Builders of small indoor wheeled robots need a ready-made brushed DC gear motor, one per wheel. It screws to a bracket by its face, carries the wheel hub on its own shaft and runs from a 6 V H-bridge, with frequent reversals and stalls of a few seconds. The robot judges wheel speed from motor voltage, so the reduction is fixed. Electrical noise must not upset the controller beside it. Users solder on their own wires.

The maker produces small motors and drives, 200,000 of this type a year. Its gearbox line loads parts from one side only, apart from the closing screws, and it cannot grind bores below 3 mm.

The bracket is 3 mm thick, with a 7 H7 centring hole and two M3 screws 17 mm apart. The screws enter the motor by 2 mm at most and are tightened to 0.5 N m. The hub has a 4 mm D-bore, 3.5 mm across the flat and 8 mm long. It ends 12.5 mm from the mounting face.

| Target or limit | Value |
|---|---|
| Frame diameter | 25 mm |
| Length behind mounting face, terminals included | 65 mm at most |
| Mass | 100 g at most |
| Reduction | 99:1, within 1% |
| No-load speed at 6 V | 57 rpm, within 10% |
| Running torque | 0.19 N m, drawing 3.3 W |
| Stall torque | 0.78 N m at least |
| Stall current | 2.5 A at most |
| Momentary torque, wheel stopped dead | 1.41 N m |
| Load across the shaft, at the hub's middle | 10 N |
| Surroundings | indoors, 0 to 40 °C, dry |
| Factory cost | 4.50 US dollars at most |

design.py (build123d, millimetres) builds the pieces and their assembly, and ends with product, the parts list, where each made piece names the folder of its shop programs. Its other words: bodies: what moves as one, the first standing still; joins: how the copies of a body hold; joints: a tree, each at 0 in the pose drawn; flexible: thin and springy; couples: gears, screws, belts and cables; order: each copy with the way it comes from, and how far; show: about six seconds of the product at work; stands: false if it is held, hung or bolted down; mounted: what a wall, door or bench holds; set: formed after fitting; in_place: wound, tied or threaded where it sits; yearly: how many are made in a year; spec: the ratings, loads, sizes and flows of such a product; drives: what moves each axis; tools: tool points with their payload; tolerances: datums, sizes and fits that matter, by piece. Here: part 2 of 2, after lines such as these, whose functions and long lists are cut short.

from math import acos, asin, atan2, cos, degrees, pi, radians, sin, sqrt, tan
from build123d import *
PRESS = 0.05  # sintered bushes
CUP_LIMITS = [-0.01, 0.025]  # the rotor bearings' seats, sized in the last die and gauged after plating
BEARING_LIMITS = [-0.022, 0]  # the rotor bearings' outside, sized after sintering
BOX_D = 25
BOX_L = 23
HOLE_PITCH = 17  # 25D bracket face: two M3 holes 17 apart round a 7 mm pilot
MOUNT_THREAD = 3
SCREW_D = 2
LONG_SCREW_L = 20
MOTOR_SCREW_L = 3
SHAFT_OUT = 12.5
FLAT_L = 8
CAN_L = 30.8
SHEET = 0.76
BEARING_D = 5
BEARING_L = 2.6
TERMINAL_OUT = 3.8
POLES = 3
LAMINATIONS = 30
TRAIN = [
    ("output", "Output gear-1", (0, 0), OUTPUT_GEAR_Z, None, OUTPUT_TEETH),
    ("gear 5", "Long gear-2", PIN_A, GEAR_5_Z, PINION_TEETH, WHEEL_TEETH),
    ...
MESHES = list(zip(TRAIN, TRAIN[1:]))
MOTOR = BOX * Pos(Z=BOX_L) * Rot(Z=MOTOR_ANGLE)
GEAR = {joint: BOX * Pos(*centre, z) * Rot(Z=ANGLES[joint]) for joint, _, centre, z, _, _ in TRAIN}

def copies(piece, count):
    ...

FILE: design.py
def put(way, travel, *names):
    return {"put": list(names), "from": list(way), "travel": travel}


def outward(frame, angle):
    """The radial direction at this angle of a frame."""
    return list(Plane(frame * Rot(Z=angle)).x_dir)


FRONT, REAR = [-1, 0, 0], [1, 0, 0]
FLAT_MIDDLE = [FLAT_L / 2 - SHAFT_OUT, 0, BOX_D / 2]
STACK, COILS, SEGMENTS = copies("Lamination", LAMINATIONS), copies("Coil", POLES), copies("Segment", POLES)

product = {
    "name": "25 mm brushed DC gear motor, 6 V, 99:1",
    "yearly": 200000,
    "pieces": {
        "Face plate": {"folder": "face_plate", "material": "zinc", "finish": "zinc"},
        "Sleeve": {"folder": "sleeve", "material": "zinc", "finish": "zinc"},
        "Rear plate": {"folder": "rear_plate", "material": "zinc", "finish": "zinc"},
        "Output bush": {"folder": "output_bush", "material": "sintered bronze", "finish": "bronze"},
        "Stub bush": {"folder": "stub_bush", "material": "phosphor bronze", "finish": "bronze"},
        "Thrust washer": {"folder": "thrust_washer", "material": "spring steel", "finish": "steel"},
        "Output shaft": {"folder": "output_shaft", "material": "stainless steel 420", "finish": "stainless steel"},
        "Output gear": {"folder": "output_gear", "material": "alloy steel 42CrMo4", "finish": "steel"},
        "Short gear": {"folder": "short_gear", "material": "alloy steel 42CrMo4", "finish": "steel"},
        "Long gear": {"folder": "long_gear", "material": "alloy steel 42CrMo4", "finish": "steel"},
        "Motor pinion": {"folder": "motor_pinion", "material": "alloy steel 42CrMo4", "finish": "steel"},
        "Gear pin": {"folder": "gear_pin", "material": "stainless steel 420", "finish": "stainless steel"},
        "Spacer": {"folder": "spacer", "material": "brass C360", "finish": "brass"},
        "Long screw": {"bought": f"ISO7045 M{SCREW_D}x{LONG_SCREW_L}"},  # stretched over seven diameters, which keeps it tight
        "Motor screw": {"bought": f"ISO7045 M{SCREW_D}x{MOTOR_SCREW_L}"},
        "Can": {"folder": "can", "material": "steel DC01", "finish": "zinc steel", "set": True},
        # Teeth and winding are sized for arcs whose grain runs parallel to their middle line
        "Magnet": {"bought": "ferrite arc magnet Y30 for size-370 motors, parallel orientation", "material": "ferrite", "finish": "dark grey ceramic", "grams": 5.9},
        "Magnet spacer": {"folder": "magnet_spacer", "material": "PBT-GF30 V0", "finish": "black plastic"},
        "Magnet spring": {"folder": "magnet_spring", "material": "spring steel", "finish": "steel", "flexible": True},
        "Rotor bearing": {"folder": "rotor_bearing", "material": "sintered bronze", "finish": "bronze"},
        "End plate": {"folder": "end_plate", "material": "steel DC01", "finish": "zinc steel"},
        "Brush holder": {"folder": "brush_holder", "material": "PBT-GF30 V0", "finish": "grey plastic", "set": True},
        "Terminal": {"folder": "terminal", "material": "brass C260", "finish": "tin", "set": True},
        "Brush arm": {"folder": "brush_arm", "material": "phosphor bronze", "finish": "bronze", "flexible": True},
        "Brush": {"bought": "copper-graphite brush 1.6 x 1.6 x 2, 6 V 2.5 A peak", "material": "graphite", "finish": "black graphite", "grams": 0.03},
        "Rotor shaft": {"folder": "rotor_shaft", "material": "stainless steel 420", "finish": "stainless steel"},
        "Lamination": {"folder": "lamination", "material": "electrical steel M400-50A", "finish": "steel"},
        "Core insulator": {"folder": "core_insulator", "material": "PA6", "finish": "green plastic"},
        "Coil": {"bought": "enamelled copper wire 0.17 mm, 7.5 m: 155 turns, 5.7 ohm", "material": "copper", "finish": "copper", "grams": 1.5},
        "Commutator hub": {"folder": "commutator_hub", "material": "PBT-GF30 V0", "finish": "black plastic"},
        "Segment": {"folder": "segment", "material": "copper", "finish": "copper"},
        "Commutator ring": {"folder": "commutator_ring", "material": "PA6", "finish": "white plastic"},
        "Varistor": {"bought": "ring varistor 10.7 x 6.7 x 0.6, three electrodes, E10 12 V", "material": "ceramic", "finish": "dark grey ceramic", "grams": 0.13},
        "Rotor washer": {"folder": "rotor_washer", "material": "PET", "finish": "white plastic"},
    },
    "tolerances": {
        "Can": {"features": [{"at": [BEARING_D / 2, 0, SHEET - BEARING_L / 2], "size": CUP_LIMITS}]},
        "End plate": {"features": [{"at": [BEARING_D / 2, 0, BEARING_L / 2], "size": CUP_LIMITS}]},
        "Rotor bearing": {"features": [{"at": [(BEARING_D + PRESS) / 2, 0, BEARING_L / 2], "size": BEARING_LIMITS}]},
    },
    "bodies": {
        "housing": ["Face plate-1"],
        "output": ["Output shaft-1", "Output gear-1"],
        **{joint: [gear] for joint, gear, *_ in TRAIN[1:-1]},
        "rotor": ["Rotor shaft-1", "Motor pinion-1", *STACK, *copies("Core insulator", 2), *COILS, "Commutator hub-1", *SEGMENTS,
                  "Commutator ring-1", "Varistor-1", *copies("Rotor washer", 2)],  # the washers float on the shaft
    },
    "joins": [
        ["Output bush-1", "Face plate-1", "press"],
        ["Stub bush-1", "Sleeve-1", "press"],
        *[[pin, "Face plate-1", "press"] for pin in copies("Gear pin", 2)],
        ["Output gear-1", "Output shaft-1", "press"],
        *[[screw, "Can-1", "glue"] for screw in copies("Motor screw", 2)],  # thread locker
        ["Rotor bearing-1", "Can-1", "press"],
        ["Rotor bearing-2", "End plate-1", "press"],
        *[[piece, "Can-1", "glue"] for piece in (*copies("Magnet", 2), "Magnet spacer-1")],
        ["Can-1", "End plate-1", "stake"],
        ["Brush holder-1", "End plate-1", "stake"],
        *[[f"Terminal-{k}", piece, "stake"] for k in (1, 2) for piece in (f"Brush arm-{k}", "Brush holder-1")],
        *[[f"Brush-{k}", f"Brush arm-{k}", "solder"] for k in (1, 2)],
        *[[piece, "Rotor shaft-1", "press"] for piece in (*STACK, *copies("Core insulator", 2), "Commutator hub-1", "Motor pinion-1")],
        # The segments are bedded in epoxy between hub and ring, so that they bear the skimming cut
        *[[bar, piece, "glue"] for bar in SEGMENTS for piece in ("Commutator hub-1", "Commutator ring-1")],
        *[[COILS[k], SEGMENTS[k - side], "solder"] for k in range(POLES) for side in (0, 1)],
        *[["Varistor-1", piece, "solder"] for piece in SEGMENTS],
    ],
    "joints": [{"name": joint, "type": "hinge", "on": "housing", "moves": joint, "at": list(GEAR[joint].position), "axis": REAR} for joint in GEAR],
    "couples": [{"follows": fast, "drive": slow, "ratio": -wheel / pinion, "between": [fast_gear, slow_gear]}
                for (slow, slow_gear, _, _, _, wheel), (fast, fast_gear, _, _, pinion, _) in MESHES],
    # A cold motor on a well run-in train may reach 1.8 N m for an instant, which the last teeth bear.
    "drives": [{"joint": "output", "by": ["Magnet-1", "Lamination-1"], "rated": 0.19, "peak": 0.78, "speed": 340, "brake": False}],
    # The share of a small robot's weight that one wheel puts across the shaft, an estimate
    "tools": [{"on": "Output shaft-1", "at": FLAT_MIDDLE, "payload_kg": 1}],
    # Supply: one rail, 6 V from the user's H-bridge, 0.55 A running, 1.6 to 2.3 A at stall. The unit is sold with bare solder tags
    # and has no lead, board, sensor or brake. Circuit: Terminal-1, Brush arm-1, Brush-1, a segment, the three coils in delta
    # (3.8 ohm with the brushes), another segment, Brush-2, Brush arm-2, Terminal-2. The varistor lies across each coil.
    # Running, the coils give off 1.15 W through the can and its vents. A stall is for seconds only; the H-bridge limits it and stands for a fuse.
    "order": [
        {"group": "commutator", "steps": [
            {"put": ["Commutator hub-1"]},
            *[put(REAR, 8, piece) for piece in SEGMENTS],
            put(REAR, 8, "Commutator ring-1"),
        ]},
        # The sheets leave the die as one stack, locked by their dimples
        {"group": "core", "steps": [{"put": STACK[:1]}, *[put(REAR, 2, sheet) for sheet in STACK[1:]]]},
        {"group": "armature", "steps": [
            {"put": ["Rotor shaft-1"]},
            put(REAR, 30, "@core"),
            put(FRONT, 20, "Core insulator-1"),
            put(REAR, 22, "Core insulator-2"),
            put(REAR, 12, "@commutator"),
            *[{"put": [winding], "in_place": "wound"} for winding in COILS],
            put(REAR, 10, "Varistor-1"),
            put(FRONT, 10, "Rotor washer-1"),
            put(REAR, 8, "Rotor washer-2"),
        ]},
        *[{"group": f"brush {k}", "steps": [
            {"put": [f"Brush arm-{k}"]},
            put(outward(MOTOR, angle), 6, f"Brush-{k}"),
            put(outward(MOTOR, -angle), 6, f"Terminal-{k}"),
        ]} for k, angle in ((1, -90), (2, 90))],
        {"group": "end cap", "steps": [
            {"put": ["End plate-1"]},
            put(FRONT, 6, "Rotor bearing-2"),
            put(FRONT, 6, "Brush holder-1"),
            put(FRONT, 14, "@brush 1"),
            put(FRONT, 14, "@brush 2"),
        ]},
        {"group": "motor", "steps": [
            {"put": ["Can-1"]},
            put(REAR, 36, "Rotor bearing-1"),
            put(REAR, 32, "Magnet spacer-1"),
            put(REAR, 32, "Magnet-1", "Magnet-2"),
            put(REAR, 32, "Magnet spring-1"),
            put(REAR, 40, "@armature"),
            # The can is still open, so an anvil on the shaft's rear end takes the push
            put(FRONT, 6, "Motor pinion-1"),
            # Two pins of the gripper stand through the cap's air holes and hold the leaves apart by their tails
            put(REAR, 12, "@end cap"),
            put(FRONT, 10, "Rear plate-1"),
            put(FRONT, 10, "Motor screw-1", "Motor screw-2"),
        ]},
        {"group": "spindle", "steps": [
            {"put": ["Output shaft-1"]},
            put(REAR, 12, "Output gear-1"),
        ]},
        {"group": "bushed sleeve", "steps": [
            {"put": ["Sleeve-1"]},
            put(FRONT, 10, "Stub bush-1"),
        ]},
        {"put": ["Face plate-1"]},
        put(REAR, 10, "Output bush-1"),
        put(REAR, 8, "Gear pin-1", "Gear pin-2"),
        put(REAR, 22, "Thrust washer-1"),
        put(REAR, 36, "@spindle"),
        put(REAR, 20, "Spacer-1"),
        put(REAR, 22, "Long gear-2"),
        put(REAR, 20, "@bushed sleeve"),
        *[put(REAR, 18, piece) for piece in ("Long gear-1", "Short gear-3", "Short gear-2", "Spacer-2", "Short gear-1")],
        # Teeth, pins and the stub bush get a dose of lithium grease, which is not drawn
        put(REAR, 10, "@motor"),
        put(FRONT, 36, "Long screw-1", "Long screw-2"),
    ],
    "show": [
        {"move": {"output": 720}, "seconds": 3, "steady": True},
        {"move": {"output": 540}, "seconds": 1},
        {"move": {"output": 0}, "seconds": 2, "steady": True},
    ],
    "stands": False,
    "mounted": ["Face plate-1"],
    "spec": {
        "size": [SHAFT_OUT + BOX_L + CAN_L + TERMINAL_OUT, BOX_D, BOX_D],
        "grams": 89,
        "volts": 6,
        "watts": 3.3,
        "mates": [["Face plate-1", f"M{MOUNT_THREAD}"], ["Face plate-1", f"holes {HOLE_PITCH}"]],
        # The gearbox's limit for a moment, as when a wheel is stopped dead; and the wheel's load across the shaft
        "loads": [{"joint": "output", "newton_metres": 1.41}, {"on": "Output shaft-1", "newtons": 10, "way": [0, 0, -1], "at": FLAT_MIDDLE}],
    },
}
